Subject: Round mobile chassis for service robots

Hello,

We supply machine builders who make delivery, guide and disinfection robots. They want to design only the upper body, so we need a round, self-driving development chassis to put under it: about 500 a year.

It carries 35 kg, centred on the deck, with the load's centre of gravity up to 300 mm above it. Upper bodies bolt to five M5 threads on a 380 mm circle, the first at the rear. They need Ethernet and a 24 V, 4 A supply on an M12 A-coded socket.

The chassis works indoors in hotels and hospitals, among people. It drives at 0.7 m/s, turns on the spot, climbs 5 degree ramps fully loaded and crosses sills of 8 mm. It must stay within 560 mm across and 660 mm high, with the deck no higher than 320 mm, and weigh at most 45 kg without load. It runs for seven hours at an average draw of 70 W.

It maps and navigates by itself, so it needs at least 230 degrees of clear view around it, and it must also notice table edges above deck height. It must stop before a stair edge, forwards or backwards. Anyone must be able to stop it by hand, and it may restart only on a deliberate command. A 50 N shove at its highest point must not bend anything.

It charges at our existing dock. This has two spring pins, 94 mm (plus) and 144 mm (minus) above the floor, which press with 10 N each and may arrive 35 mm off to the side and 3 mm off in height. The dock gives up to 29.7 V at 5 A and has a 38 kHz infrared beacon. The robot's contacts must be dead away from it.

We understand that you have machining, sheet metal, welding and printing in house, and suppliers for mouldings, castings, extrusions, rubber, coatings and circuit boards.

Regards,
Product management

The designer's answer:

**What the brief asks of the wheels**

I allow 40 kg for the chassis, so 75 kg rolls, or 736 N. On a 5 degree ramp, with rolling resistance of 0.02 and 0.3 m/s² of acceleration, the push is 736 × (0.087 + 0.02) + 75 × 0.3 = 101 N. On 146 mm tyres that is 101 × 0.073 / 2 = 3.7 N m a wheel, at 92 rpm for 0.7 m/s. At a friction of 0.4 the two tyres must carry about 250 N to pass on that push. Keeping enough load on them, loaded or empty, shapes the layout.

**Layout**

| Choice | Taken | Weighed against it | Why that loses |
|---|---|---|---|
| Wheel support | two rockers, each with a drive wheel and a rear castor | sprung wheels between four fixed castors | 250 N on the tyres leaves only 142 N of the empty robot's 392 N on the castors to hold it level; payload goes to the castors |
| Drive | motor inside the wheel hub | in-line gearmotor | only 86 mm lies between hub cover and battery bracket |
| Scanner | in a slit under the deck | on the deck | the upper body would box it in |
| Forward view | camera on a slim mast | camera in the drum | it would look up at table edges more steeply |
| Frame | two cut plates on six columns | welded tube frame | it needs a jig, and machining after welding, to place the pivots |
| Outer skin | moulded halves | thermoformed halves | 132 vent slots to trim and eight bosses to bond on each robot |

**Rockers that share the load**

Each rocker pivots 85 mm behind the wheel axis. Driving forward, the rear castor touches the floor 176 mm behind that axis, so the tyre takes 91/176 = 52% of the pivot's load. The front castors touch 116 mm ahead, so the pivots take 116/201 = 58% of a centred payload. The tyres thus gain 0.52 × 0.58 × 343 = 103 N from it. With an estimated 145 N from the chassis they carry about 250 N. A push of 101 N takes up to 85/176 × 101 = 49 N off them; the ramp's tilt returns most of it.

Rubber buffers limit the rocker to -5.6 and +8 degrees; the wheel rises 12 mm or drops 8 mm against the frame. Each carrier turns with two composite bushes on an 18 mm pin. The pin's post stands outboard, clear of the castor's sweep.

**Motor, axle and bearings**

- The bought motor kit gives 4.5 N m rated and 13 N m peak, against 3.7 N m.
- The tyre's middle lies 1.5 mm from the middle of the 6002 bearing, which takes nearly all the upright load. A 6003 in the hub cover, 40 mm away, holds the wheel against tilting: 60 N of side force at the floor gives 60 × 73 / 40 = 110 N there.
- The fixed C45 axle is clamped on two flats, 14 mm apart, 54 mm inboard of the tyre's middle. At 125 N, with that side force, this gives (125 × 54 + 60 × 73) / 370 mm³ = 30 MPa, and 90 MPa in a threefold shock.
- The motor cable runs through the axle's 9 mm bore, so nothing crosses the wheel.

The scanner and the fan turn on their own motors; the castors are free.

**Deck, slit and mast**

The deck is 5 mm aluminium on four posts. Treated as a disc held all round at 200 mm radius, it sags about 0.9 mm under 343 N at its middle; on four posts it sags somewhat more. The slit is 19 mm high. A closed band at the rear hides the deck's cables and leaves 269 degrees open, in which two front posts shade some 4 degrees each.

The mast is a 60 × 15 × 3 steel channel. A 50 N push at the head's top gives 50 × 270 / 222 mm³ = 61 MPa at its lower screw holes, and 50 × 308 / 218 mm³ = 71 MPa in its foot, at the front deck screws.

**Edges, people and the dock**

Four laser sensors look through the slit at 45 degrees; the inner two see the floor 380 mm before a front castor, the outer two 430 mm before a tyre. Braking at 2 m/s² would take only 0.7² / 4 = 123 mm, but is too hard going down a ramp. The controller must therefore stay just under 1 m/s² everywhere, which takes 0.7² / 2 = 245 mm, plus 35 mm of delay. On a floor of friction 0.3 I estimate 290 mm. Two sensors under the plate see 75 mm ahead of the rear castors once these have swung round. Until then the castors touch the floor 60 mm further back, only about 15 mm short of where the sensors look, and a stop from 0.2 m/s takes 45 mm. The controller cannot tell when they have swung round, so it must hold all reversing to 0.05 m/s, which stops within 45 / 4 = 11 mm.

Six sonars and a touch edge watch the front. The stop button drops a self-holding relay; only a restart command picks it up again. Two crowned bars stand 4 mm proud for the dock, behind a fuse and a blocking diode.

**Pieces, materials and processes**

| Pieces | Material | Process, and what it asks |
|---|---|---|
| Bottom plate; upper plate, deck | S235, 6 mm; aluminium, 8 and 5 mm | laser, then drilled and tapped in jigs; flat outlines |
| Columns, deck and stop posts | 11SMnPb30 | turned from hexagon bar; spigots locate them |
| Pivot pins, axles | C45 | turned; axles also milled |
| Hubs, hub covers | aluminium 6061 | turned; running seats cut in one chucking |
| Carriers, axle caps; pivot posts | aluminium; S235 | milled from flat bar |
| Castor arms | S355, 8 mm | laser, drilled and tapped |
| Brackets, mast covers | steel sheet, 1.5 to 3 mm | laser and bend; inner radius equals thickness |
| Shells, rim, band, panel box | ABS | moulded; slides for vents and ribs |
| Slit cover | ABS sheet | laser |
| Side strips | polycarbonate | moulded |
| Grilles | aluminium 5052, 0.8 mm | laser, then rolled |
| Tyres | natural rubber | moulded, bonded on |
| Charging bars; their carrier | brass; phenolic laminate | milled |
| Mast column and foot | S355 channel | sawn at 45 degrees, welded |
| Neck, head housing, back cover; face plate | aluminium | milled; laser, then milled |
| Battery pad, sonar pads | foam | die-cut |
| Two boards | FR4 | board line |

**Bought parts and power**

The dock's 29.7 V suits eight lithium iron phosphate cells behind a diode. A 25.6 V, 20 Ah pack holds 512 Wh, or 7.3 hours at 70 W. Castors, servo drivers, computer, scanner, camera, sensors, buttons and sockets are also bought.

**Cables, assembly and service**

1. Brackets, rear edge sensors and dock contacts go on the bottom plate.
2. Wheels and rockers are built on the bench and lowered onto dowels.
3. Columns and upper plate follow, then electronics, battery and scanner. Clips hold thin leads off wheels and castors.
4. Front shell, slit cover and band go on.
5. The deck comes complete with mast and head. Its leads have loops that let it rise 100 mm to be unplugged.
6. The rear shell slides on last. Two screws from below release it and bare the fuses.

The battery lifts out upward, once rear shell, deck, slit cover and scanner bracket are off.

**Check against the brief**

- Payload 35 kg, 300 mm high: met on level floors, and going down a ramp as long as braking stays under 1 m/s². Ramp and braking, 0.087 + 1 / 9.81 = 0.189 of the weight, then take 85/176 × 0.189 × (736 + 343 × 503 / 201) = 146 N off the rear castors' 196 N, and the frame's own height takes far less than the rest. The controller must keep to that everywhere; on level floors the stop of 245 + 35 = 280 mm fits in the 380 mm. A hand stop going down a ramp is a miss until the resistors are in: it bypasses the controller, and the shorted windings can brake harder.
- 0.7 m/s and 5 degrees: met, if friction reaches about 0.45. In reverse the tyres carry only some 23% of the weight at rest, but the push then presses them down, and a steady climb needs about 0.4.
- Turning on the spot: met, within its own outline.
- 8 mm sills: missed from standstill. The front castors carry about 290 N and need 0.785 × 290 = 228 N of push; the tyres give at most 150 N at a friction of 0.6. Rolling at 0.5 m/s: to be tested. If a sill stops the front castors, the controller backs it off 500 mm for a run-up, as reaching 0.5 m/s at 0.3 m/s² takes 0.5² / 0.6 = 0.42 m. The rear castors carry about 736 - 290 - 250 = 196 N and need 0.785 × 196 = 154 N, so a sill can stop them too. The tyres and front castors, 176 and 292 mm ahead of them, then stand beyond the sill and leave no room for that run-up. The test must therefore show that one run carries all the wheels over; should it fail, larger castors have to be worked out.
- Size: met; 508 mm across, 599 mm high, deck at 288 mm.
- Mass: to be weighed with the brakes and the larger battery in; 40 kg is allowed.
- Seven hours: missed. A new battery gives 7.3 hours, but the 4% in hand is soon lost to ageing. Full use of the 4 A outlet shortens it. It needs a 25 Ah pack, larger and heavier: at 80% of its capacity that gives 25.6 × 25 × 0.8 / 70 = 7.3 hours. Servo drivers and scanner bracket stand within 5 mm of the present pack; whether denser cells will do or these must move is open.
- Upper body's threads and Ethernet: met. Supply: open. It gives 4 A but follows the battery, up to about 29 V on the dock instead of 24 V. Unless the buyer confirms that upper bodies stand this, the power board needs a 24 V converter. The mast and its foot take room on the deck.
- Clear view: met, about 260 degrees. Table edges: to be tested.
- Stair edges, forwards: met by calculation on level floors for edges approached squarely, to be tested. Down a ramp the stop needs 75 × 1 + 736 × (0.087 - 0.02) = 124 N of grip, a friction of nearly 0.6; a lower speed for ramps has to be worked out. Backwards: missed. For an edge approached squarely the 11 mm stop fits in the 15 mm, with little to spare, but the middle of the path is not watched. Two more sensors, still without a place, must watch the castors' tracks.
- Hand stop: missed, though restart is met. An upper body can cover the only button, which lies flush at the deck's right rear. A second one must go on the camera head, which has to stay uncovered anyway; its fit is to be worked out. A stop shorts the motor windings, which on a grippy floor can lift the rear castors briefly. There is no holding brake, so on a ramp the robot creeps with the power off. Each drive wheel needs a spring-applied one of over 736 × 0.087 × 0.073 / 2 = 2.3 N m, which also holds it at the dock, and a hand release to push a dead robot aside. The hub is full, so the brakes still lack room, and their coils must keep within the 70 W. Resistors must soften the shorted windings so that, brakes included, the rear castors stay down.
- 50 N shove: met, 61 MPa in the mast and 71 MPa in its foot, against a yield point of 355 MPa.
- Dock: met while the drives hold the robot in place; the bars are straight-sided to 43 mm either side, with 4 mm of crown above and below centre. The two pins push with 20 N and rolling resistance is only 8 to 15 N, so with the drives off they can push it away. Away from the dock the bars are dead, as the diode blocks the battery.
- The touch edge has too little travel to stop the robot from full speed; scanner, sonars and camera must slow it first. To what speed has to be measured. If one of them fails, the controller halts the robot.

**Open points**

The model that follows has none of these changes yet.

- Changes holding up release: brakes, resistors, stop button, rear sensors, battery, 24 V supply, and the controller's limits, which still stand at 2 m/s² for braking, 0.2 m/s for reversing and 0.7 m/s on ramps.
- Tests holding up release: sills, stair edges, table edges, the speed from which the touch edge stops the robot, mass.

design.py (build123d, millimetres) builds the pieces and their assembly, and ends with product, the parts list, where each made piece names the folder of its shop programs. Its other words: bodies: what moves as one, the first standing still; joins: how the copies of a body hold; joints: a tree, each at 0 in the pose drawn; holds_by: the pair that keeps a setting, or hand, or load; stops: copies that meet at the end of a range; rolls: how it runs on the floor; cables: drawn only; order: each copy with the way it comes from, and how far; show: about six seconds of the product at work; along: threaded on before the wire is fixed; carries: the load of its use; yearly: how many are made in a year; spec: the ratings, loads, sizes and flows of such a product; drives: what moves each axis; tools: tool points with their payload. Part 1 of 3:

FILE: design.py
"""Apollo, a round chassis for service robots. +y is forward, +x is its right side."""
import math

from build123d import *


# ---- Drum
DRUM_R = 250
WALL, MOULD_RADIUS = 3, 0.8
SHELL_TOP = 247
SEAM = 0.2  # each half ends this far from the middle
EDGE_DRAFT = 0.4  # fall of the top edge across the wall
CREASE_Z, SKIRT_TAPER = 65, 16  # below the crease the skirt draws in by so many degrees
SKIRT_Z, SKIRT_RAKE = 38, 1.6  # lower edge at the seams; degrees by which it dips to the front
STRIP_W, STRIP_H, STRIP_Z = 24, 153, 152
PRY_W, PRY_L = 3, 5  # the notch in the seam under each strip
STRIP_LAP, STRIP_BACK, STRIP_FLOOR, STRIP_PLAY = 4, 244, 247.3, 0.4  # flange and lamp pocket
VENT_COLUMNS, VENT_ROWS, VENT_PITCH = 11, 6, (12, 10)
VENT_AT, VENT_L, VENT_W, VENT_SLANT = (-110, 187), 10, 2.5, 42
GRILLE_ARC, GRILLE_MID, GRILLE_H, GRILLE_Z, GRILLE_T, GRILLE_CORNER = 56, 30, 52, 161, 0.8, 4
GRILLE_HOLE, GRILLE_PITCH, GRILLE_ROW, GRILLE_ROWS, GRILLE_COLUMNS, GRILLE_PLAY = 3, 5, 4.4, 11, 47, 0.4
SONAR_ANGLES = [side * a for side in (-1, 1) for a in (10, 30, 50)]  # from straight ahead
SONAR_D, SONAR_PITCH, SONAR_HOLE, SONAR_FACE = 14, 18, 15, 248.5
SONAR_BODY, SONAR_PAD_T = (22, 42, 10), 3
BUMPER_ARC, BUMPER_Z, BUMPER_R = 88, (35, 52), 254
BUMPER_LEAD_ANGLE, BUMPER_LEAD_Z, BUMPER_LEAD_HOLE = 40, 48, 5
BOSS_X, BOSS_Y, BOSS_D = 172, 160, 10  # bosses inside the shells
LONG_INSERT, SHORT_INSERT = (4, 6), (3, 6)  # thread, length

# ---- Lidar slit, rim and deck
COVER_R, COVER_Z, COVER_T = 246, 243, 3
BAND_ARC, BAND_R, BAND_T, BAND_TOP = 106, 240, 2.5, 267
RIB_Z, RIB_PITCH, RIB_ROOT, RIB_TIP = 250.5, 6, 3.2, 2.6
BAND_TAB_W, BAND_TAB_END = 14, 8
RIM_Z, RIM_KNEE, RIM_TOP_R, RIM_INNER_R = 266, 271, 238, 221
RIM_BOSS_D, RIM_BOSS_H = 8, 9
RIM_PILOT, RIM_INSERT_HOLE = 2.5, SHORT_INSERT[0] + 1  # the bosses for the deck are cored small, and drilled out in the deck's pattern
DECK_R, DECK_T, DECK_TOP, DECK_GAP = 235, 5, 288, 1.3
DECK_Z = DECK_TOP - DECK_T
RIM_SCREW_R, RIM_SCREW_START = 229, -77
PAYLOAD_R = 190  # five M5 holes for the customer's upper body
OPENING_AT, OPENING = (0, -120), (47, 97)
POWER_BUTTON_AT, STOP_BUTTON_AT, BUTTON_D = (-86, -164), (109, -130), 19
BUTTON_THREAD_L, BUTTON_L = 16, 38
SOCKET_AT, SOCKET_HOLE = (-86, -126), (13, 15)  # takes an RJ45 plug
GAUGE_AT, GAUGE_HOLE = (-86, -76), (9, 26)
CLIP_SCREWS = [(-38.5, -25), (38.5, -25)]
BOX_AT, BOX, BOX_T, BOX_CORNER = (-69, -97), (70, 98, 20), 2.4, 10
BOX_EAR_W, BUTTON_EAR_W, SOCKET_TAIL, GAUGE_TAIL, PANEL_PLAY = 14, 30, (12, 14), (8, 12), 0.5
CLIP_REACH, USB_AT, USB_SOCKET, USB_DROP = 10, (80, -125), (18, 50, 10), (80, -62)
OUTLET_AT, OUTLET_D, OUTLET_THREAD_L, OUTLET_L, OUTLET_PLAY = (0, -95), 16, 15, 19, 0.2  # M12 socket for the upper body's supply
CLIFF_LANE, CLIFF_DROP_Y = 58, -36  # the front cliff sensors' leads cross the scan plane toward the closed band
COVER_GROMMETS = [POWER_BUTTON_AT, SOCKET_AT, GAUGE_AT, STOP_BUTTON_AT, USB_DROP, (CLIFF_LANE, CLIFF_DROP_Y), (-CLIFF_LANE, CLIFF_DROP_Y)]  # none lies over a board

# ---- Frame
PLATE_R = 236
BOTTOM_Z, BOTTOM_T = 44, 6
UPPER_Z, UPPER_T = 185, 8
BOTTOM_TOP, UPPER_TOP = BOTTOM_Z + BOTTOM_T, UPPER_Z + UPPER_T
COLUMN_FLATS, COLUMN_L = 16, UPPER_Z - BOTTOM_TOP
COLUMNS = [(x, y) for x in (-202, 202) for y in (-92, 92)] + [(0, -192), (0, 192)]
POST_FLATS, POST_L, POST_HOLE = 12, DECK_Z - UPPER_TOP, 15
POSTS = [(-143, -122), (143, -122), (-155, 141), (155, 141)]
PILOT_D, PILOT_L, PILOT_PLAY = 9, 2, 0.1  # spigots that locate columns and posts in the plates
END_THREAD, END_DRILL = 15, 19  # M6 in both ends of columns and posts
LEAD_IN = 0.5
PILLAR_L = COVER_Z - UPPER_TOP
PILLARS = [(x, y) for y in (-197, 197) for x in (-114, 114)] + [(x, y) for y in (-78, 78) for x in (-214, 214)]
BRACKET_W, BRACKET_T, BRACKET_H, BRACKET_FOOT, BRACKET_HOLE_Z, BRACKET_HOLE_Y = 18, 2, 44, 24, 36, 15
TOP_BRACKET_H, TOP_HOLE_Z = 22, 14
GUIDE_STUD, GUIDE_COLLAR, GUIDE_L, GUIDE_TAPER = 5, 3, 10, 4  # M4 guide pins, 4 across, in the rear shell's upper bosses
BOSS_LEVELS = (BOTTOM_TOP + BRACKET_HOLE_Z, COVER_Z - TOP_HOLE_Z)
WHEEL_NOTCH, HUB_NOTCH, CAP_NOTCH = (186, 78), (158, 65), (112, 30)  # where each begins in x, and its half length
GROMMET_HOLE, GROMMET_BORE = 25, 19  # an XT60 plug passes
MOTOR_GROMMET, FRONT_GROMMET, REAR_GROMMET = (93, -72), (97, 150), (98, -180)
GROMMETS = [(side * x, y) for x, y in (MOTOR_GROMMET, FRONT_GROMMET) for side in (-1, 1)] + [REAR_GROMMET]

# ---- Drive wheels. Lengths along the axle count from the hub's open end
TYRE_R, TYRE_W, TYRE_CORNER = 73, 26, 1.5
HUB_X, HUB_L, HUB_R, TYRE_SEAT_R, TYRE_SEAT_Z = 170, 46, 63, 66, 23
TYRE_STOP_R, TYRE_STOP_W = 68, 2
MAGNET_R, MAGNET_Z, WINDING_ROOM_R, HUB_FLOOR = 57, (6, 30), 53, 33
OUTER_BEARING, INNER_BEARING = (15, 32, 9, 20.4), (17, 35, 10, 22.8)  # 6002 and 6003: bore, outside, width, inner ring
HUB_RELIEF_D, HUB_RELIEF = 25, 1
HUB_SCREW_R, HUB_SCREWS, HUB_THREAD, HUB_DRILL = 60, 6, 8, 10.5
LID_T, LID_SPIGOT, LID_BOSS_R, LID_BOSS_Z, LID_WEB_D = 4, 2.5, 22, -16, 27
SEAL_D, SEAL_W = 30, 7
ENCODER_D, ENCODER_BORE, ENCODER_T, ENCODER_SINK = 50, 38, 2.5, 1
STATOR_R, STATOR_Z, STATOR_YOKE_R, STATOR_HUB_Z, STATOR_TEETH, MAGNET_POLES = 50.5, (7, 29), 28, (15, 31), 27, 30
AXLE_END, AXLE_TIP, AXLE_FLAT_END, AXLE_FLATS, AXLE_CLAMP_D = -54, 41.5, -18, 14, 16.8
AXLE_COLLAR_D, AXLE_SEAT_D, AXLE_BORE, AXLE_BORE_END, AXLE_MOUTH, AXLE_PORT, AXLE_PORT_Z = 22, 20, 9, 14, 1, 8.5, 9.3
KEY_W, KEY_L, KEY_DEPTH, KEY_Z = 6, 14, 3.5, 23.5  # DIN 6885 A 6 x 6 x 14
HOUSING_PRESS, STATOR_PRESS, SPIGOT_PLAY = 0.02, 0.03, 0.06  # on the diameter: N7, s6, f7
RING_PLAY, END_FLOAT = 0.03, 0.2  # both inner rings stand still and slide onto the axle; the 6002 stops short of its shoulder, so nothing pinches the balls
INNER_BEARING_Z = LID_SPIGOT - INNER_BEARING[2]

# ---- Rockers. Each carries a drive wheel and a rear castor, so the tyres share the payload and gain load as they brake.
# The frame stands on the two pivots and the front castors, with its weight midway between them
CARRIER_X, CARRIER_W, CARRIER_Y, CARRIER_Z, CARRIER_CORNER = 136, 32, (-112, 38), (-3, 27), 8  # y and z count from the axle
CARRIER_TOP = TYRE_R + CARRIER_Z[1]
PIVOT_Y, PIVOT_Z = -85, 85
BUSH_BORE, BUSH_D, BUSH_L, BUSH_FLANGE_D, BUSH_FLANGE_T, BUSH_LEAD_IN = 18, 20, 12, 26, 1, 1  # its seat is H7
PIN_PLAY, PIN_FLOAT, PIN_FLATS, PIN_HEAD = 0.04, 0.2, 22, 4
PIN_L = CARRIER_W + 2 * BUSH_FLANGE_T + PIN_FLOAT
PIN_TAIL_D, PIN_TAIL_L, PIN_TAIL_PLAY, PIN_WASHER = 14, 24.5, 0.03, (23, 8.4, 4)  # the washer is to DIN 6340
PIVOT_POST, PIVOT_DOWELS = (25, 35), 24  # section; dowels apart
PIVOT_POST_X = CARRIER_X + (PIN_L + PIVOT_POST[0]) / 2  # outboard, clear of the castor's sweep
M8_THREAD, M8_DRILL = 16, 20
DOWEL_D, DOWEL_L, DOWEL_PRESS, DOWEL_SLIP, DOWEL_ROOM = 5, 16, 0.02, 0.1, 2
ARM_T, ARM_CORNER, ARM_SCREWS, ARM_DOWELS = 8, 6, (-30, -103), (-16, -66)
ARM_START, ARM_FLARE, ARM_KNEE = -6, -86, -120  # y of its front end, and where its inner and its outer edge turn toward the castor
AXLE_SLOT = 17
CAP_L, CAP_Z, CAP_CORNER = 48, (-18, -3.5), 4
CAP_SCREWS, CAP_THREAD, CAP_DRILL = (16, 28), 13, 17
BUFFER_D, BUFFER_H, BUFFER_STUD, BUFFER_AT = 20, 8, 10, (140, 40)  # one under and one over the carrier's front end
STOP_POST_L = 60
STOP_POST_Z = UPPER_Z - STOP_POST_L

# ---- Castors
CASTOR_X, CASTOR_Y = 78, 146
CASTORS = [(x, y) for y in (-CASTOR_Y, CASTOR_Y) for x in (CASTOR_X, -CASTOR_X)]
FRONT_CASTORS = CASTORS[2:]
CASTOR_D, CASTOR_W, CASTOR_H, CASTOR_TRAIL, CASTOR_SWIVEL = 75, 25, 100, 30, 35
CASTOR_PLATE, CASTOR_T, CASTOR_BOLTS, CASTOR_HOLE = (77, 67), 2.5, (61.5, 51.5), 8.2
CASTOR_HUB, CASTOR_PIN, CASTOR_RACE, CASTOR_RACE_H = 32, 8, 50, 9
CASTOR_SEAT, CASTOR_WELL, WELL_MOUTH = (86, 76), (140, 154), 100
HAT_T, HAT_SPAN, HAT_L, HAT_SCREWS = 3, 92, 142, (124, 20)

# ---- Battery and charging
BATTERY, BATTERY_PLAY, BATTERY_WAY = (130, 146, 170), 1, 1.5  # it lifts out through the upper plate; play at its brackets and in that plate
BATTERY_GRIP, BATTERY_GRIP_Z = (70, 12, 16), 157
PAD = (60, 36, 5)  # the battery squeezes it by 1.5
BAR_L, BAR_H, BAR_R, BAR_EDGE, BAR_LEVELS, BAR_PLAY = 97, 11, 254, 1.5, (94, 144), 1
BAR_BACK, BAR_SCREW_X, BAR_THREAD, BAR_DRILL = 236, 30, 9.5, 12.5
EYE_X, EYE_Z, EYE_D = 14, 117, 5  # the dock's infrared receivers
HOLDER, HOLDER_CORNER, HOLDER_BRACKET_X, SLEEVE_D = (116, 88, 8), 6, 12, 6  # bracketed to both plates against the dock's push
HOLDER_Y, HOLDER_Z = HOLDER[2] - BAR_BACK, (BOTTOM_TOP + UPPER_Z) / 2

# ---- Electronics
LIDAR_Y, LIDAR_Z, LIDAR_D, LIDAR_BASE, LIDAR_H, LIDAR_SCREWS, LIDAR_THREAD = 45, 226, 76, 20, 41, 40, 7
STAND_T, STAND_W, STAND_SPAN, STAND_L, STAND_SCREWS = 2.5, 70, 152, 202, (44, 182)  # it bridges the battery and holds it down
DRIVERS, DRIVER, DRIVER_SCREWS = [(107, 19), (-107, 19)], (75, 100, 28), (50, 109)
COMPUTER_AT, COMPUTER, COMPUTER_SCREWS = (-183, 0), (74, 104, 30), (50, 113)
FLANGE_T, FLANGE_REACH, PORT_Z = 2.5, 9, 212
BOARD_T, BOARD_CORNER, BOARD_INSET, STANDOFF_L = 1.6, 3, 5, 8
BOARD_Z = UPPER_TOP + STANDOFF_L
POWER_BOARD, POWER_BOARD_AT = (150, 104), (0, -156)
CONTROL_BOARD, CONTROL_BOARD_AT = (140, 70), (0, 150)
POWER_PROPS, CONTROL_PROPS = [(-40, -24), (38, -24), (0, 47)], [(0, -30), (0, 30)]  # further standoffs, where plugs are pushed on
XT60_PITCH, XT30_PITCH, MAIN_FUSE_AT = 7.2, 5, (-14, -44)
POWER_PLUGS = {"battery": (-42, -44), "charge": (54, -45), "left drive": (-16, 44), "right drive": (16, 44), "outlet": (-59, -26),
               "button": (-69, -30), "gauge": (-69, 2), "computer": (-69, 24), "stop": (69, -22), "fan": (-69, 11.5), "control": (47, 46)}
CONTROL_PLUGS = {"power": (17, -28), "computer": (-14, -28), "right CAN": (37, -28), "left CAN": (-37, -28), "right lamp": (51, -28), "left lamp": (-51, -28),
                 "bumper": (-12, 28), "right cliff": (26, 28), "left cliff": (-26, 28), "right sonar": (40, 28), "left sonar": (-40, 28), "right eye": (53, 28), "left eye": (-53, 28)}
FAN, FAN_T, FAN_PITCH, FAN_BORE, FAN_HUB, FAN_AT, FAN_Z = 40, 20, 32, 37, 22, (186, -108), 27
FAN_BRACKET_T, FAN_BRACKET_W, FAN_BRACKET_H, FAN_FOOT, FAN_SCREWS = 2, 44, 49, 24, (16, 20)

# ---- Cliff sensors
# Two under the bottom plate guard reversing: they see the floor 75 before a rear castor, and a loaded stop from 0.2 m/s takes 45
CLIFF_AT, CLIFF_HEADING, CLIFF_DIP = (188, -119), 155, 27  # the right one; degrees from straight ahead, and below level
CLIFF_SCREWS, CLIFF_HOLE, CLIFF_BODY, CLIFF_FLANGE_T, CLIFF_PLUG = 24, 10, (16, 12, 10), 2, 9
# Four under the rim look down through the lidar's slit at 45 degrees, on the tracks of the castors and outside those of the tyres.
# They see the floor 380 before a front castor; a loaded stop from 0.7 m/s takes up to 290 with its delay at a friction of 0.3, and 170 at 0.6
FRONT_CLIFF_ANGLES, FRONT_CLIFF_R, FRONT_CLIFF_Z = (10, 31), 226, 272  # from straight ahead, on each side; the seat of their ears
FRONT_CLIFF_BODY, FRONT_CLIFF_BACK, FRONT_CLIFF_FACE, FRONT_CLIFF_SCREWS = (16, 14, 9.5), 5, 5, 26
CONNECTOR, CONNECTOR_Y, CABLE_CLIP, CABLE_CLIP_Y = (12, 26, 8), 10, (16, 14, 6), 120  # their leads run back under the deck

# ---- Clips that keep the leads between the plates off wheels, castors and rockers
LANE_X, LANE_CLIPS_Y = 76, (-95, -10, 55)  # under the upper plate, beside the battery: a dock receiver's and a rear cliff sensor's lead side by side
EYE_CLIP_AT, CLIFF_CLIP_AT = (52, -202), (160, CLIFF_AT[1])  # where each of them comes up to that plate
BUMPER_CLIP_R, BUMPER_CLIP_Z = DRUM_R - WALL - 0.1, 105  # inside the front shell

# ---- Mast and camera head
MAST_W, MAST_D, MAST_T, MAST_Y, MAST_TOP, FOOT_END = 60, 15, 3, 129, 551, 16  # as wide as the nearest stock channel
MAST_L, FOOT_L = MAST_TOP - DECK_TOP, MAST_Y - FOOT_END
MAST_INSIDE, FOOT_EDGE = MAST_W - 2 * MAST_T - 0.4, 2
MAST_ROOT = 5  # the stock channel's inside corners are round, to this radius at most, and neck and covers clear them; drawn sharp
SIDE_SCREW_Y = 10  # from the web, clear of the roots
COLUMN_SCREWS, NECK_SCREWS = (41, 202), (247, 254.5)  # above the deck
FOOT_SIDE_SCREWS = (29, 95)  # behind the mast's front face
FOOT_SCREWS_Y, FOOT_SCREWS, FOOT_SLOT_Y, FOOT_SLOT = 72, (32, 56), 68, (10, 36)
LINER_T, LINER_D, LINER_TOP = 1.5, 8, 519
LIP_W, LIP_D, LIP_WINDOW, LIP_BAR, LIP_RELIEF = 46, 11.5, 35, 5.5, 4
NECK_H, NECK_D, NECK_THREAD, NECK_DRILL = 21, 15, 8, 9.5
NECK_NOTCH = (20, 2.5)
NECK_BOLT_X, NECK_BOLT_Y, NECK_SINK = 11.5, 116.5, (8, 7)
NECK_SLOT, NECK_SLOT_CORNER, HEAD_BORE, HEAD_BORE_Y = (11, 12.5), 3, 13, 114.5  # a USB-C plug passes the bore, and its lead is laid into the slot
HEAD_W, HEAD_H, HEAD_D, HEAD_CORNER, HEAD_EDGE = 215, 48, 29, 4, 1.5
HEAD_Z = MAST_TOP + HEAD_H / 2
HEAD_ROOM, HEAD_ROOM_CORNER, HEAD_WINDOW = (184, 36, 21), 6, (90, 16)
BACK_T, BACK_SCREWS, BACK_THREAD, BACK_DRILL = 4, (196, 33), 9.5, 13
FACE, FACE_SINK, FACE_CORNER, FACE_SCREWS, FACE_PLAY = (168, 38, 3), 2, 8, (150, 19), 0.6
FACE_RECESS = (14, 9, 1)  # oblong seats of its screws
FACE_WINDOWS, FACE_LENS = [(-29, 8, 8), (-7, 9, 7), (40, 8, 8)], (-18, 7)  # as seen from the front
CAMERA, CAMERA_SCREWS, CAMERA_SOCKET_AT = (100, 24, 17), 112, (9, -12)  # the USB-C socket lies in its right end

# ---- Standard parts
CLEAR = {3: 3.4, 4: 4.5, 5: 5.5, 6: 6.6, 8: 9}
PITCH = {3: 0.5, 4: 0.7, 5: 0.8, 6: 1, 8: 1.25, OUTLET_D: 1.5, BUTTON_D: 1}
SINK = 2.24  # ISO 10642 head over its thread
CLINCH = {4: (5.4, 7.9, 2), 8: (10.5, 12.7, 5.5)}  # shank, body, height

ON_BASE = (Align.CENTER, Align.CENTER, Align.MIN)
HANGING = (Align.CENTER, Align.CENTER, Align.MAX)
CUT = Mode.SUBTRACT
FLIP = Rot(180, 0, 0)


def tan(degrees):
    return math.tan(math.radians(degrees))


def polar(r, degrees):
    return r * math.cos(math.radians(degrees)), r * math.sin(math.radians(degrees))


def ring_of(r, count, start=0):
    return [polar(r, start + 360 * k / count) for k in range(count)]


def corners(size, at=(0, 0)):
    return [(at[0] + i * size[0] / 2, at[1] + j * size[1] / 2) for i in (-1, 1) for j in (-1, 1)]


def both_sides(point):
    return [(side * point[0], point[1]) for side in (1, -1)]


def level(points, z):
    return [(x, y, z) for x, y in points]


def board_holes(size, props, at=(0, 0)):
    return corners([side - 2 * BOARD_INSET for side in size], at) + [(at[0] + x, at[1] + y) for x, y in props]


RIM_SCREWS = ring_of(RIM_SCREW_R, 5, RIM_SCREW_START)
PAYLOAD_HOLES = ring_of(PAYLOAD_R, 5, -90)
HAT_HOLES = [p for at in FRONT_CASTORS for p in corners(HAT_SCREWS, at)]
SHELL_FEET = corners((2 * BOSS_X, 2 * (BOSS_Y - BRACKET_HOLE_Y)))
HOLDER_FEET = [(side * HOLDER_BRACKET_X, HOLDER_Y + BRACKET_HOLE_Y) for side in (-1, 1)]
COVER_FEET = [p for y in (BRACKET_HOLE_Y + GUIDE_COLLAR - BOSS_Y, BOSS_Y - BRACKET_HOLE_Y) for p in both_sides((BOSS_X, y))]
CLIFFS, CLIFF_TURNS = both_sides(CLIFF_AT), (-CLIFF_HEADING, CLIFF_HEADING)
FRONT_CLIFFS = [Rot(0, 0, -side * a) * Pos(0, FRONT_CLIFF_R, FRONT_CLIFF_Z) for side in (1, -1) for a in FRONT_CLIFF_ANGLES]
FRONT_CLIFF_FEET = [tuple((place * Pos(p)).position)[:2] for place in FRONT_CLIFFS for p in both_sides((FRONT_CLIFF_SCREWS / 2, 0))]
CLIFF_FEET = [(x + u, y + v) for (x, y), a in zip(CLIFFS, CLIFF_TURNS) for u, v in ring_of(CLIFF_SCREWS / 2, 2, a)]
PIVOT_FEET, BUFFERS = both_sides((PIVOT_POST_X, PIVOT_Y)), both_sides(BUFFER_AT)
PIVOT_PEGS = [(x, y + end * PIVOT_DOWELS / 2) for x, y in PIVOT_FEET for end in (-1, 1)]
BATTERY_BRACKETS = [Rot(0, 0, 90 * k) * Pos(0, BATTERY[1 - k % 2] / 2 + BATTERY_PLAY, BOTTOM_TOP) for k in range(4)]
BATTERY_FEET = [tuple((place * Pos(0, BRACKET_HOLE_Y)).position)[:2] for place in BATTERY_BRACKETS]
BOARD_FEET = board_holes(POWER_BOARD, POWER_PROPS, POWER_BOARD_AT) + board_holes(CONTROL_BOARD, CONTROL_PROPS, CONTROL_BOARD_AT)
CASE_FEET = [p for at in DRIVERS for p in corners(DRIVER_SCREWS, at)] + corners(COMPUTER_SCREWS, COMPUTER_AT)
STAND_FEET = corners(STAND_SCREWS)
FAN_FEET = [(FAN_AT[0] - FAN_SCREWS[0], FAN_AT[1] + side * FAN_SCREWS[1] / 2) for side in (-1, 1)]
MAST_FEET = corners(FOOT_SCREWS, (0, FOOT_SCREWS_Y))


# ---- Features that several pieces share

def turned(*outline):
    """A half section (radius, z), to be revolved about z."""
    with BuildSketch(Plane.XZ) as section:
        Polygon(*outline, align=None)
    return section.sketch


def sunk_hole(thread):
    CounterSinkHole(CLEAR[thread] / 2, SINK * thread / 2, counter_sink_angle=90)


def blind_thread(thread, length, drilled):
    """A tapped hole down from z = 0, and the core hole beyond it with the drill's point."""
    core = (thread - PITCH[thread]) / 2
    with BuildPart() as hole:
        revolve(turned((0, 0), (thread / 2, 0), (thread / 2, -length), (core, -length), (core, -drilled), (0, -drilled - core * tan(31))), Axis.Z)
    return hole.part


def blind_hole(d, depth):
    """A plain hole down from z = 0, with the drill's point."""
    with BuildPart() as hole:
        revolve(turned((0, 0), (d / 2, 0), (d / 2, -depth), (0, -depth - d / 2 * tan(31))), Axis.Z)
    return hole.part


def hexagon(flats):
    with BuildSketch() as section:
        RegularPolygon(flats / 2, 6, major_radius=False)
    return section.sketch


def tube(outside, bore, length):
    with BuildPart() as part:
        Cylinder(outside / 2, length, align=ON_BASE)
        Hole(bore / 2)
    return part.part


def folded(path, t, plane):
    """The section of a sheet, t thick, along a middle line with square corners; the inner bend radius is t."""
    points = [Vector(p) for p in path]
    ways = [(b - a).normalized() for a, b in zip(points, points[1:])]
    left = [Vector(-w.Y, w.X) * t / 2 for w in ways]
    shifts = [left[0], *(a + b for a, b in zip(left, left[1:])), left[-1]]
    with BuildSketch(plane) as section:
        Polygon(*[p - s for p, s in zip(points, shifts)], *[p + s for p, s in zip(points, shifts)][::-1], align=None)
        for p, s, a, b in zip(points[1:], shifts[1:], ways, ways[1:]):
            inward = s * a.cross(b).Z
            for corner, radius in ((p + inward, t), (p - inward, 2 * t)):
                fillet(section.vertices().sort_by_distance(corner)[0], radius)
    return section.sketch


def hat_path(length, span, height, t):
    """Middle line of a hat section that is span wide and height high inside."""
    leg, foot, top = (span + t) / 2, t / 2, height + t / 2
    return [(-length / 2, foot), (-leg, foot), (-leg, top), (leg, top), (leg, foot), (length / 2, foot)]


def angle_path(foot, height, t):
    return [(foot, t / 2), (t / 2, t / 2), (t / 2, height)]


def channel_path(width, depth, t):
    """Middle line of a channel, by its outside sizes."""
    return [(-(width - t) / 2, depth), (-(width - t) / 2, t / 2), ((width - t) / 2, t / 2), ((width - t) / 2, depth)]


HAT_RISE = UPPER_Z - CASTOR_H - HAT_T
HAT_PATH = hat_path(HAT_L, HAT_SPAN, HAT_RISE, HAT_T)
STAND_PATH = hat_path(STAND_L, STAND_SPAN, LIDAR_Z - UPPER_TOP - STAND_T, STAND_T)
BRACKET_PATH, TOP_BRACKET_PATH = (angle_path(BRACKET_FOOT, height, BRACKET_T) for height in (BRACKET_H, TOP_BRACKET_H))
FAN_PATH = angle_path(FAN_FOOT, FAN_BRACKET_H, FAN_BRACKET_T)
LINER_PATH = channel_path(MAST_INSIDE, LINER_D, LINER_T)
LINER_L, FOOT_LINER_L = LINER_TOP - DECK_TOP - MAST_D, FOOT_L - MAST_D
CHANNEL = [(-MAST_W / 2, 0), (MAST_W / 2, 0), (MAST_W / 2, MAST_D), (MAST_W / 2 - MAST_T, MAST_D), (MAST_W / 2 - MAST_T, MAST_T),
           (MAST_T - MAST_W / 2, MAST_T), (MAST_T - MAST_W / 2, MAST_D), (-MAST_W / 2, MAST_D)]


# ---- Frame

def piloted_hole():
    """Takes a spigot from one side and a countersunk M6 from the other."""
    CounterSinkHole(PILOT_D / 2, SINK * 6 / 2, counter_sink_angle=90)


def make_bottom_plate():
    with BuildPart() as plate:
        with BuildSketch() as outline:
            Circle(PLATE_R)
            for start, half in (WHEEL_NOTCH, HUB_NOTCH, CAP_NOTCH):
                with PolarLocations(start, 2):
                    RectangleRounded(PLATE_R, 2 * half, 6, align=(Align.MIN, Align.CENTER), mode=CUT)
            for x, y in CASTORS:
                with Locations((x, y)):
                    SlotOverall(*CASTOR_WELL[::-1], rotation=90, mode=CUT)
                    Rectangle(PLATE_R, WELL_MOUTH, rotation=math.degrees(math.atan2(y, x)), align=(Align.MIN, Align.CENTER), mode=CUT)
            fillet(outline.vertices().filter_by(lambda v: abs(math.hypot(v.X, v.Y) - PLATE_R) < 0.01 and abs(v.Y) > 1), 3)
        extrude(amount=BOTTOM_T)
        for points, d in ((CLIFFS, CLIFF_HOLE), (PIVOT_FEET, CLEAR[6]), (PIVOT_PEGS, DOWEL_D - DOWEL_PRESS), (SHELL_FEET + HOLDER_FEET, CLEAR[4]),
                          (BUFFERS, 6), (BATTERY_FEET, 5), (CLIFF_FEET, 3)):
            with Locations(*points):
                Hole(d / 2)
        with Locations(*[Pos(p) * FLIP for p in COLUMNS]):
            piloted_hole()
    return plate.part


def make_upper_plate():
    with BuildPart() as plate:
        with BuildSketch():
            Circle(PLATE_R)
            RectangleRounded(*[side + 2 * BATTERY_WAY for side in BATTERY[:2]], 5, mode=CUT)
        extrude(amount=UPPER_T)
        for points, d in ((GROMMETS, GROMMET_HOLE), (HOLDER_FEET, CLEAR[4]), (HAT_HOLES, 6), (PILLARS + CASE_FEET + STAND_FEET + FAN_FEET, 4), (BOARD_FEET, 3)):
            with Locations(*points):
                Hole(d / 2)
        with Locations(*level(COLUMNS + BUFFERS, UPPER_T), *[Pos(p) * FLIP for p in POSTS]):
            piloted_hole()
        with Locations(*level(PIVOT_FEET, UPPER_T)):
            sunk_hole(6)
    return plate.part


def spacer(flats, length, pilots):
    """A hexagon bar with M6 in both ends. pilots: the length of the spigot at its lower and at its upper end."""
    section, hole = hexagon(flats), blind_thread(6, END_THREAD, END_DRILL)
    with BuildPart() as bar:
        extrude(section, length)
        with Locations((0, 0, -pilots[0])):
            Cylinder((PILOT_D - PILOT_PLAY) / 2, length + sum(pilots), align=ON_BASE)
        chamfer(bar.edges().filter_by(GeomType.CIRCLE).filter_by(lambda e: abs(e.center().Z - length / 2) > length / 2 + 1), LEAD_IN)
        with Locations(Pos(0, 0, length + pilots[1]), Pos(0, 0, -pilots[0]) * FLIP):
            add(hole, mode=CUT)
    return bar.part


COLUMN_PILOTS, POST_PILOTS = (PILOT_L, PILOT_L), (PILOT_L, 0)


def make_column():
    return spacer(COLUMN_FLATS, COLUMN_L, COLUMN_PILOTS)


def make_deck_post():
    return spacer(POST_FLATS, POST_L, POST_PILOTS)


def make_stop_post():
    """It hangs by its spigot from the upper plate, and carries a rocker's upper buffer."""
    return spacer(COLUMN_FLATS, STOP_POST_L, POST_PILOTS)


def make_castor_bracket():
    """It hangs by its feet from the upper plate, and a front castor is screwed to its crown."""
    with BuildPart() as hat:
        extrude(folded(HAT_PATH, HAT_T, Plane.XZ), CASTOR_SEAT[1] / 2, both=True)
        fillet(hat.edges().filter_by(Axis.Z).filter_by(lambda e: abs(e.center().X) > HAT_L / 2 - 1), 8)
        with Locations(*level(corners(CASTOR_BOLTS), HAT_RISE)):
            Hole(CLINCH[8][0] / 2, depth=2 * HAT_T)
        with Locations(*corners(HAT_SCREWS)):
            Hole(CLEAR[6] / 2)
    return hat.part


def angle_bracket(path, hole_z):
    with BuildPart() as bracket:
        extrude(folded(path, BRACKET_T, Plane.YZ), BRACKET_W / 2, both=True)
        with Locations((0, BRACKET_HOLE_Y)):
            Hole(CLINCH[4][0] / 2)  # takes an M4 clinch nut, or passes an M5 screw
        with Locations(Plane.XZ * Pos(0, hole_z)):
            Hole(CLEAR[4] / 2)
    return bracket.part


def make_shell_bracket():
    return angle_bracket(BRACKET_PATH, BRACKET_HOLE_Z)  # four more of them locate the battery


def make_top_bracket():
    """The front two are screwed to their shell. The rear two stay on the slit cover and take the rear shell's guide pins:
    that shell carries no wire, and slides off to bare the fuses once its two foot screws are out, from below."""
    return angle_bracket(TOP_BRACKET_PATH, TOP_HOLE_Z)


def make_battery_pad():
    with BuildPart() as pad:
        with BuildSketch():
            RectangleRounded(*PAD[:2], 4)
        extrude(amount=PAD[2])
    return pad.part


def make_lidar_bracket():
    with BuildPart() as stand:
        extrude(folded(STAND_PATH, STAND_T, Plane.YZ), STAND_W / 2, both=True)
        with Locations(*corners(STAND_SCREWS)):
            Hole(CLEAR[4] / 2)
        with Locations(*corners((LIDAR_SCREWS, LIDAR_SCREWS), (0, LIDAR_Y))):
            Hole(CLEAR[3] / 2)
    return stand.part


def make_fan_bracket():
    with BuildPart() as bracket:
        extrude(folded(FAN_PATH, FAN_BRACKET_T, Plane.YZ), FAN_BRACKET_W / 2, both=True)
        with Locations(*[(side * FAN_SCREWS[1] / 2, FAN_SCREWS[0]) for side in (-1, 1)]):
            Hole(CLEAR[4] / 2)
        with Locations(Plane.XZ * Pos(0, FAN_Z)):
            Hole(FAN_BORE / 2)
            with GridLocations(FAN_PITCH, FAN_PITCH, 2, 2):
                Hole(CLEAR[3] / 2)
    return bracket.part


# ---- Rockers

def make_wheel_carrier():
    (rear, front), (low, high) = CARRIER_Y, CARRIER_Z
    cap_hole, arm_hole = blind_thread(5, CAP_THREAD, CAP_DRILL), blind_thread(8, M8_THREAD, M8_DRILL)
    dowel_hole = blind_hole(DOWEL_D - DOWEL_PRESS, DOWEL_L - ARM_T + DOWEL_ROOM)
    with BuildPart() as carrier:
        with BuildSketch(Plane.XY.offset(low)):
            with Locations((0, rear)):
                RectangleRounded(CARRIER_W, front - rear, CARRIER_CORNER, align=(Align.CENTER, Align.MIN))
        extrude(amount=high - low)
        with BuildSketch(Plane.YZ):
            Rectangle(AXLE_SLOT, AXLE_FLATS)  # its roof bears on the axle's upper flat
            with Locations((PIVOT_Y, PIVOT_Z - TYRE_R)):
                Circle(BUSH_D / 2)
        extrude(amount=CARRIER_W, both=True, mode=CUT)
        chamfer(carrier.edges().filter_by(GeomType.CIRCLE).filter_by(lambda e: abs(e.radius - BUSH_D / 2) < 0.1), BUSH_LEAD_IN)
        with Locations(*[Pos(x, y, low) * FLIP for x, y in corners(CAP_SCREWS)]):
            add(cap_hole, mode=CUT)
        for places, hole in ((ARM_SCREWS, arm_hole), (ARM_DOWELS, dowel_hole)):
            with Locations(*[(0, y, high) for y in places]):
                add(hole, mode=CUT)
    return carrier.part


ARM_CASTOR = (CASTOR_X - CARRIER_X, -CASTOR_Y)


def make_castor_arm():
    """As on the right carrier; the left one is turned over."""
    edge, (rear_inner, front_inner, rear_outer, _) = CARRIER_W / 2, corners(CASTOR_SEAT, ARM_CASTOR)
    with BuildPart() as arm:
        with BuildSketch() as outline:
            Polygon((edge, ARM_START), (-edge, ARM_START), (-edge, ARM_FLARE), front_inner, rear_inner, rear_outer, (edge, ARM_KNEE), align=None)
            fillet(outline.vertices(), ARM_CORNER)
        extrude(amount=ARM_T)
        for points, d in (([(0, y) for y in ARM_SCREWS], CLEAR[8]), ([(0, y) for y in ARM_DOWELS], DOWEL_D + DOWEL_SLIP), (corners(CASTOR_BOLTS, ARM_CASTOR), 8)):
            with Locations(*points):
                Hole(d / 2)
    return arm.part


PEG_DEPTH = DOWEL_L - BOTTOM_T + DOWEL_ROOM


def make_pivot_post():
    """It stands between the plates like a column; the pin goes in from +x."""
    screw_hole, dowel_hole = blind_thread(6, END_THREAD, END_DRILL), blind_hole(DOWEL_D + DOWEL_SLIP, PEG_DEPTH)
    with BuildPart() as post:
        Box(*PIVOT_POST, COLUMN_L, align=ON_BASE)
        with Locations(Pos(PIVOT_POST[0] / 2, 0, PIVOT_Z - BOTTOM_TOP) * Rot(0, 90, 0)):
            CounterSinkHole(PIN_TAIL_D / 2, PIN_TAIL_D / 2 + LEAD_IN, counter_sink_angle=90)
        with Locations(Pos(0, 0, COLUMN_L), FLIP):
            add(screw_hole, mode=CUT)
        with Locations(FLIP):
            with GridLocations(0, PIVOT_DOWELS, 1, 2):
                add(dowel_hole, mode=CUT)
    return post.part


def pin_outline():
    """Radius and z from the tail's end to the head; the shoulder at z = 0 bears on the post."""
    c, tail, journal = LEAD_IN, (PIN_TAIL_D - PIN_TAIL_PLAY) / 2, (BUSH_BORE - PIN_PLAY) / 2
    return [(tail - c, -PIN_TAIL_L), (tail, c - PIN_TAIL_L), (tail, 0), (journal - c, 0), (journal, c), (journal, PIN_L)]


def make_pivot_pin():
    head, hole = hexagon(PIN_FLATS), blind_thread(8, M8_THREAD, M8_DRILL)
    with BuildPart() as pin:
        revolve(turned((0, -PIN_TAIL_L), *pin_outline(), (0, PIN_L)), Axis.Z)
        extrude(Pos(0, 0, PIN_L) * head, PIN_HEAD)
        with Locations(Pos(0, 0, -PIN_TAIL_L) * FLIP):
            add(hole, mode=CUT)
    return pin.part


def make_pivot_bush():
    with BuildPart() as bush:
        Cylinder(BUSH_FLANGE_D / 2, BUSH_FLANGE_T, align=ON_BASE)
        Cylinder(BUSH_D / 2, BUSH_L - BUSH_FLANGE_T, align=HANGING)
        Hole(BUSH_BORE / 2)
    return bush.part


def make_buffer():
    with BuildPart() as buffer:
        Cylinder(BUFFER_D / 2, BUFFER_H, align=ON_BASE)
        Cylinder(6 / 2, BUFFER_STUD, align=HANGING)
    return buffer.part


def rocker_travel(edge, face):
    """Degrees by which the rocker tips until its front edge, so high over the axle, meets a buffer's face."""
    reach, rise = CARRIER_Y[1] - PIVOT_Y, TYRE_R + edge - PIVOT_Z
    return round(math.degrees(math.asin((face - PIVOT_Z) / math.hypot(reach, rise)) - math.atan2(rise, reach)), 1)


def make_axle_cap():
    low, high = CAP_Z
    with BuildPart() as cap:
        with BuildSketch(Plane.XY.offset(low)):
            RectangleRounded(CARRIER_W, CAP_L, CAP_CORNER)
        extrude(amount=high - low)
        Box(2 * CARRIER_W, AXLE_SLOT, AXLE_FLATS, mode=CUT)
        with Locations(*corners(CAP_SCREWS)):
            Hole(CLEAR[5] / 2, depth=-low)
    return cap.part


# ---- Hub motor

def axle_outline():
    """Radius and z from the clamped end to the tip."""
    c, collar_end = LEAD_IN, STATOR_HUB_Z[0]
    clamp, inner, collar = AXLE_CLAMP_D / 2, (INNER_BEARING[0] - RING_PLAY) / 2, AXLE_COLLAR_D / 2
    stator, outer, shoulder = (AXLE_SEAT_D + STATOR_PRESS) / 2, (OUTER_BEARING[0] - RING_PLAY) / 2, HUB_FLOOR - END_FLOAT
    return [(clamp - c, AXLE_END), (clamp, AXLE_END + c), (clamp, AXLE_FLAT_END), (inner, AXLE_FLAT_END + 1), (inner, LID_SPIGOT),
            (collar, LID_SPIGOT), (collar, collar_end), (stator, collar_end), (stator, shoulder - c), (stator - c, shoulder),
            (outer, shoulder), (outer, AXLE_TIP - c), (outer - c, AXLE_TIP)]


def make_axle():
    bore = AXLE_BORE / 2
    with BuildPart() as axle:
        revolve(turned((bore, AXLE_END + AXLE_MOUTH), (bore + AXLE_MOUTH, AXLE_END), *axle_outline(), (0, AXLE_TIP), (0, AXLE_BORE_END + bore * tan(31)), (bore, AXLE_BORE_END)), Axis.Z)
        with Locations((0, 0, AXLE_FLAT_END)):
            with PolarLocations(AXLE_FLATS / 2, 2):
                Box(AXLE_FLATS, 2 * AXLE_FLATS, -AXLE_END, align=(Align.MIN, Align.CENTER, Align.MAX), mode=CUT)
        with BuildSketch(Plane.YZ):
            with Locations((0, AXLE_PORT_Z)):
                Circle(AXLE_PORT / 2)  # the phase leads leave on one side and the signal lead on the other; all are potted in the bore
        extrude(amount=AXLE_COLLAR_D, both=True, mode=CUT)
        with BuildSketch(Plane.YZ.offset(KEY_DEPTH - AXLE_SEAT_D / 2)):
            with Locations((0, KEY_Z)):
                SlotOverall(KEY_L, KEY_W, rotation=90)
        extrude(amount=-KEY_W, mode=CUT)
    return axle.part


def make_key():
    with BuildPart() as key:
        with BuildSketch(Plane.YZ.offset(KEY_DEPTH - AXLE_SEAT_D / 2)):
            with Locations((0, KEY_Z)):
                SlotOverall(KEY_L, KEY_W, rotation=90)
        extrude(amount=-KEY_W)
    return key.part


def hub_outside():
    """From the open end to the closed face."""
    c, stop = LEAD_IN, TYRE_SEAT_Z - TYRE_STOP_W
    return [(HUB_R, 0), (HUB_R, stop), (TYRE_STOP_R, stop), (TYRE_STOP_R, TYRE_SEAT_Z), (TYRE_SEAT_R, TYRE_SEAT_Z), (TYRE_SEAT_R, HUB_L - c), (TYRE_SEAT_R - c, HUB_L)]


def hub_inside():
    """From the open end down to the bearing's shoulder."""
    c, bearing, shoulder = LEAD_IN, (OUTER_BEARING[1] - HOUSING_PRESS) / 2, HUB_FLOOR + OUTER_BEARING[2]
    return [(MAGNET_R + c, 0), (MAGNET_R, c), (MAGNET_R, MAGNET_Z[1]), (WINDING_ROOM_R, MAGNET_Z[1]), (WINDING_ROOM_R, HUB_FLOOR),
            (bearing + c, HUB_FLOOR), (bearing, HUB_FLOOR + c), (bearing, shoulder), (HUB_RELIEF_D / 2, shoulder)]


def make_hub():
    hole, floor = blind_thread(3, HUB_THREAD, HUB_DRILL), HUB_FLOOR + OUTER_BEARING[2] + HUB_RELIEF
    with BuildPart() as hub:
        revolve(turned(*hub_outside(), (0, HUB_L), (0, floor), (HUB_RELIEF_D / 2, floor), *hub_inside()[::-1]), Axis.Z)
        with Locations(*[Pos(p) * FLIP for p in ring_of(HUB_SCREW_R, HUB_SCREWS)]):
            add(hole, mode=CUT)
    return hub.part


def lid_outside():
    """From the seal's boss to the spigot."""
    c, spigot = LEAD_IN, MAGNET_R - SPIGOT_PLAY / 2
    return [(LID_BOSS_R - c, LID_BOSS_Z), (LID_BOSS_R, LID_BOSS_Z + c), (LID_BOSS_R, -LID_T), (HUB_R, -LID_T), (HUB_R, 0),
            (spigot, 0), (spigot, LID_SPIGOT - c), (spigot - c, LID_SPIGOT)]


def lid_inside():
    """From the encoder's recess through the bearing's and the seal's seat."""
    c, bearing, recess, seal_floor = LEAD_IN, (INNER_BEARING[1] - HOUSING_PRESS) / 2, LID_SPIGOT - ENCODER_SINK, LID_BOSS_Z + SEAL_W
    return [(ENCODER_D / 2, LID_SPIGOT), (ENCODER_D / 2, recess), (bearing + c, recess), (bearing, recess - c), (bearing, INNER_BEARING_Z),
            (LID_WEB_D / 2, INNER_BEARING_Z), (LID_WEB_D / 2, seal_floor), (SEAL_D / 2, seal_floor), (SEAL_D / 2, LID_BOSS_Z + c), (SEAL_D / 2 + c, LID_BOSS_Z)]


def make_hub_cover():
    with BuildPart() as lid:
        revolve(turned(*lid_outside(), *lid_inside()), Axis.Z)
        with PolarLocations(HUB_SCREW_R, HUB_SCREWS):
            Hole(CLEAR[3] / 2)
    return lid.part


def make_tyre():
    with BuildPart() as tyre:
        Cylinder(TYRE_R, TYRE_W, align=ON_BASE)
        fillet(tyre.edges().filter_by(GeomType.CIRCLE), TYRE_CORNER)
        Hole(TYRE_SEAT_R + 0.05)  # room for the bond line
    return tyre.part


def make_stator():
    low, high = STATOR_Z
    with BuildPart() as stator:
        with BuildSketch(Plane.XY.offset(low)):
            Circle(STATOR_R)
            with PolarLocations(STATOR_YOKE_R + 4, STATOR_TEETH, 180 / STATOR_TEETH):
                Rectangle(STATOR_R, 2, align=(Align.MIN, Align.CENTER), mode=CUT)
            Circle(STATOR_YOKE_R, mode=CUT)
        extrude(amount=high - low)
        with Locations((0, 0, (low + high) / 2)):
            with PolarLocations(40, STATOR_TEETH):
                Box(13, 5, high - low + 5)  # end turns of the coils
        with Locations((0, 0, STATOR_HUB_Z[0])):
            Cylinder(STATOR_YOKE_R, 6, align=ON_BASE)
            Cylinder(17, STATOR_HUB_Z[1] - STATOR_HUB_Z[0], align=ON_BASE)
        with Locations((-20, 0, STATOR_HUB_Z[0])):
            Box(5, 12, 8, align=HANGING)  # a saddle keeps the phase leads off the encoder ring
            Box(5, 8, 6.5, align=HANGING, mode=CUT)
        Hole(AXLE_SEAT_D / 2)
        Box(12.8, KEY_W + 0.04, 2 * high, align=(Align.MAX, Align.CENTER, Align.MIN), mode=CUT)
    return stator.part


def make_magnet_ring():
    with BuildPart() as ring:
        with BuildSketch(Plane.XY.offset(MAGNET_Z[0])):
            Circle(MAGNET_R - SPIGOT_PLAY / 2)
            Circle(WINDING_ROOM_R + 0.5, mode=CUT)
            with PolarLocations(STATOR_R + 0.5, MAGNET_POLES):
                Rectangle(3, 9.5, align=(Align.MIN, Align.CENTER))
        extrude(amount=MAGNET_Z[1] - MAGNET_Z[0])
    return ring.part


def make_encoder_ring():
    return tube(ENCODER_D - SPIGOT_PLAY, ENCODER_BORE, ENCODER_T)


def make_encoder_reader():
    with BuildPart() as reader:
        with Locations((19, 0, STATOR_HUB_Z[0])):
            Box(12, 18, 8, align=HANGING)
            with Locations((3, 0)):
                Box(5, 6, 10, align=HANGING)  # the sensor chip, 1 mm off the ring
    return reader.part


def make_shaft_seal():
    shaft, outer = (INNER_BEARING[0] - RING_PLAY) / 2, SEAL_D / 2
    with BuildPart() as seal:
        revolve(turned((outer - 0.5, 0), (outer, 0.7), (outer, SEAL_W - 0.7), (outer - 0.5, SEAL_W), (outer - 1.6, SEAL_W), (outer - 1.8, 2),
                       (shaft + 2.1, 2), (shaft + 2.4, SEAL_W - 0.4), (shaft + 1.6, SEAL_W - 0.4), (shaft, 5), (shaft + 1.5, 2), (shaft + 1.5, 0)), Axis.Z)
    return seal.part


def make_inner_ring(bearing):
    bore, _, width, ring = bearing
    return tube(ring, bore, width)

def make_outer_ring(bearing):
    _, outside, width, ring = bearing
    with BuildPart() as part:
        Cylinder(outside / 2, width, align=ON_BASE)
        with Locations((0, 0, 0), (0, 0, width)):
            Cylinder(outside / 2 - 2, 0.6, mode=CUT)  # the seals lie below the rings' faces
        Hole(ring / 2 + 0.05)
    return part.part


# ---- Castor: the plate's top at z = 0, the wheel trailing toward -x

CASTOR_AXLE = Pos(-CASTOR_TRAIL, 0, CASTOR_D / 2 - CASTOR_H) * Rot(90, 0, 0)


def make_castor_plate():
    with BuildPart() as plate:
        with BuildSketch():
            RectangleRounded(*CASTOR_PLATE, 6)
            with GridLocations(*CASTOR_BOLTS, 2, 2):
                Circle(CASTOR_HOLE / 2, mode=CUT)
        extrude(amount=-CASTOR_T)
        revolve(turned((0, -CASTOR_T), (18, -CASTOR_T), (23, -6.6), (5, -6.6), (5, -14.2), (7.4, -14.2), (4.8, -16.6), (0, -16.6)), Axis.Z)  # upper race and king pin
    return plate.part


def make_castor_fork():
    crown = -CASTOR_T - CASTOR_RACE_H
    with BuildPart() as fork:
        with BuildSketch(Plane.YZ):
            with Locations((0, crown - CASTOR_H)):
                RectangleRounded(CASTOR_HUB + 2 * CASTOR_T, 2 * CASTOR_H, 6)
                RectangleRounded(CASTOR_HUB, 2 * (CASTOR_H - CASTOR_T), 3.5, mode=CUT)
        extrude(amount=CASTOR_D, both=True)
        with BuildSketch(Plane.XZ):
            Polygon((25, crown), (-25, crown), (-40, -60), (-37, -71), (-25, -72), (25, -20), align=None)
        extrude(amount=CASTOR_D, both=True, mode=Mode.INTERSECT)
        with Locations((0, 0, crown)):
            Cone(CASTOR_RACE / 2, 23, CASTOR_RACE_H / 2, align=ON_BASE)  # lower race
            Cylinder(5.1, 3 * CASTOR_RACE_H, mode=CUT)
        with Locations(CASTOR_AXLE):
            Cylinder(CASTOR_PIN / 2, CASTOR_HUB + 18)
    return fork.part


def make_castor_wheel():
    with BuildPart() as wheel:
        with Locations(CASTOR_AXLE):
            Cylinder(CASTOR_D / 2, CASTOR_W)
        fillet(wheel.edges().filter_by(GeomType.CIRCLE), 4)
        with Locations(CASTOR_AXLE):
            with Locations((0, 0, -CASTOR_W / 2), (0, 0, CASTOR_W / 2)):
                Cylinder(28.5, 1.5, mode=CUT)  # the rim lies in from the tread
                Cylinder(24.75, 15, mode=CUT)
            Cylinder(9.2, CASTOR_HUB - 0.4)
            Hole(CASTOR_PIN / 2 + 0.1)
    return wheel.part


# ---- Shells, about the drum's axis at their height above the floor

def skirt_radius(z):
    return DRUM_R - (CREASE_Z - z) * tan(SKIRT_TAPER)


def shell_inside(top):
    return [(skirt_radius(0) - WALL, 0), (DRUM_R - WALL, CREASE_Z), (DRUM_R - WALL, top)]


SKIRT_PLANE = Plane(Pos(0, 0, SKIRT_Z) * Rot(-SKIRT_RAKE, 0, 0))


def seam_notch():
    with BuildSketch(Plane.YZ) as notch:
        with Locations((0, STRIP_Z)):
            SlotOverall(STRIP_H, STRIP_W, rotation=90)
        with Locations((0, STRIP_Z - STRIP_H / 2)):
            SlotOverall(2 * PRY_L, PRY_W, rotation=90)
    return notch.sketch


def half_shell(side):
    """The plain half toward side * y, with its seam notches and its four insert bosses."""
    (thread, length), notch = LONG_INSERT, seam_notch()
    with BuildPart() as shell:
        revolve(turned((skirt_radius(0), 0), (DRUM_R, CREASE_Z), (DRUM_R, SHELL_TOP - EDGE_DRAFT), *shell_inside(SHELL_TOP)[::-1]), Axis.Z, side * 180)
        with Locations((0, side * (DRUM_R - WALL + 1.1), SHELL_TOP)):
            Box(10, 2, 1, align=HANGING)  # a flat land for the gate
        split(bisect_by=SKIRT_PLANE, keep=Keep.TOP)
        split(bisect_by=Plane((0, side * SEAM, 0), z_dir=(0, side, 0)), keep=Keep.TOP)
        extrude(notch, DRUM_R + 1, both=True, mode=CUT)
        places = [Pos(x, side * BOSS_Y, z) * Rot(-90 * side, 0, 0) for x in (-BOSS_X, BOSS_X) for z in BOSS_LEVELS]
        with BuildPart():
            with Locations(*places):
                Cone(BOSS_D / 2, BOSS_D / 2 + 0.5, 28, align=ON_BASE)
            Cylinder(DRUM_R - WALL / 2, SHELL_TOP, align=ON_BASE, mode=Mode.INTERSECT)
        with BuildPart(mode=CUT):  # the insert's seat, cored on to the wall
            with Locations(*places):
                Cylinder((thread + 1) / 2, length + 0.5, align=ON_BASE)
                Cone(thread / 2 + 0.4, thread / 2 - 0.2, 28, align=ON_BASE)
            Cylinder(DRUM_R - WALL, SHELL_TOP, align=ON_BASE, mode=Mode.INTERSECT)
    return shell.part


def vent_slots():
    with BuildSketch(Plane.YZ) as slots:
        with Locations(VENT_AT):
            with GridLocations(*VENT_PITCH, VENT_COLUMNS, VENT_ROWS):
                SlotOverall(VENT_L, VENT_W, rotation=VENT_SLANT)
    return slots.sketch


def make_rear_shell():
    half, slots = half_shell(-1), vent_slots()
    with BuildPart() as shell:
        add(half)
        extrude(slots, DRUM_R, both=True, mode=CUT)
        with BuildSketch(Plane.XZ):
            with Locations(*[(0, z) for z in BAR_LEVELS]):
                SlotOverall(BAR_L + BAR_PLAY, BAR_H + BAR_PLAY)
            with Locations((-EYE_X, EYE_Z), (EYE_X, EYE_Z)):
                Circle((EYE_D + BAR_PLAY) / 2)
        extrude(amount=DRUM_R + 1, mode=CUT)
    return shell.part


def facing(angle, r, z):
    """A place on the drum, angle degrees to the left of straight ahead; its z points outward and its y up."""
    return Rot(0, 0, angle) * Pos(0, r, z) * Rot(90, 180, 0)


def moulded_front_shell():
    half = half_shell(1)
    near, far = (DRUM_R * math.sin(math.radians(GRILLE_MID + end * GRILLE_ARC / 2)) for end in (-1, 1))
    with BuildPart() as shell:
        add(half)
        with BuildPart(mode=CUT):  # recesses for the grilles
            with BuildSketch(Plane.XZ):
                with Locations(*[(side * (near + far) / 2, GRILLE_Z) for side in (-1, 1)]):
                    RectangleRounded(far - near + 2 * GRILLE_PLAY, GRILLE_H + 2 * GRILLE_PLAY, GRILLE_CORNER / 2)
            extrude(amount=-DRUM_R - 1)
            Cylinder(DRUM_R - GRILLE_T, SHELL_TOP, align=ON_BASE, mode=CUT)
    return shell.part


SONAR_HOLES = [facing(a, DRUM_R, GRILLE_Z + end * SONAR_PITCH / 2) for a in SONAR_ANGLES for end in (-1, 1)]
BUMPER_LEAD = facing(BUMPER_LEAD_ANGLE, DRUM_R, BUMPER_LEAD_Z)


def make_front_shell():
    moulding = moulded_front_shell()
    with BuildPart() as shell:
        add(moulding)
        with Locations(*SONAR_HOLES):
            Hole(SONAR_HOLE / 2, 2 * WALL)
        with Locations(BUMPER_LEAD):
            Hole(BUMPER_LEAD_HOLE / 2, 4 * WALL)
    return shell.part


def make_side_strip():
    with BuildPart() as strip:
        for grow, radius in ((-STRIP_PLAY, DRUM_R), (2 * STRIP_LAP, DRUM_R - WALL)):
            with BuildPart():
                with BuildSketch(Plane.YZ.offset(STRIP_BACK)):
                    SlotOverall(STRIP_H + grow, STRIP_W + grow, rotation=90)
                extrude(amount=DRUM_R - STRIP_BACK + 1)
                Cylinder(radius, 2 * STRIP_H, rotation=(0, 0, 180), mode=Mode.INTERSECT)
        with BuildSketch(Plane.YZ.offset(STRIP_BACK)):
            SlotOverall(STRIP_H - 2 * WALL, STRIP_W - 2 * WALL, rotation=90)
        extrude(amount=STRIP_FLOOR - STRIP_BACK, taper=2, mode=CUT)
        fillet(strip.faces().filter_by(Plane.YZ).sort_by(Axis.X)[-1].edges(), MOULD_RADIUS)
    return strip.part


GRILLE_R = DRUM_R - GRILLE_T / 2
GRILLE_L = math.radians(GRILLE_ARC) * GRILLE_R
GRILLE_HOLES = [((k - (GRILLE_COLUMNS - 1 - row % 2) / 2) * GRILLE_PITCH, (row - (GRILLE_ROWS - 1) / 2) * GRILLE_ROW)
                for row in range(GRILLE_ROWS) for k in range(GRILLE_COLUMNS - row % 2)]  # along the arc, and up


def make_grille():
    with BuildPart() as grille:
        with BuildSketch(Plane.XZ.rotated((0, 0, 90 - GRILLE_ARC / 2))):
            with Locations((GRILLE_R, 0)):
                Rectangle(GRILLE_T, GRILLE_H)
        revolve(axis=Axis.Z, revolution_arc=GRILLE_ARC)
        fillet(grille.edges().filter_by(lambda e: e.length < 1), GRILLE_CORNER)
        with Locations(*[facing(math.degrees(along / GRILLE_R), GRILLE_R, up) for along, up in GRILLE_HOLES]):
            Cylinder(GRILLE_HOLE / 2, 2 * GRILLE_T, mode=CUT)
    return grille.part


def make_sonar_pad():
    with BuildPart() as pad:
        with BuildSketch():
            RectangleRounded(*SONAR_BODY[:2], 3)
            with GridLocations(0, SONAR_PITCH, 1, 2):
                Circle(SONAR_D / 2, mode=CUT)
        extrude(amount=SONAR_PAD_T)
    return pad.part


def make_bumper_edge():
    low, high = BUMPER_Z
    with BuildPart() as edge:
        with BuildSketch(Plane.XZ.rotated((0, 0, 90 - BUMPER_ARC / 2))):
            with BuildLine():
                foot, head = (skirt_radius(low), low), (skirt_radius(high), high)
                Polyline((BUMPER_R - 5, low), foot, head)
                ThreePointArc(head, (BUMPER_R, low + 8), (BUMPER_R - 5, low))
            make_face()
        revolve(axis=Axis.Z, revolution_arc=BUMPER_ARC)
    return edge.part
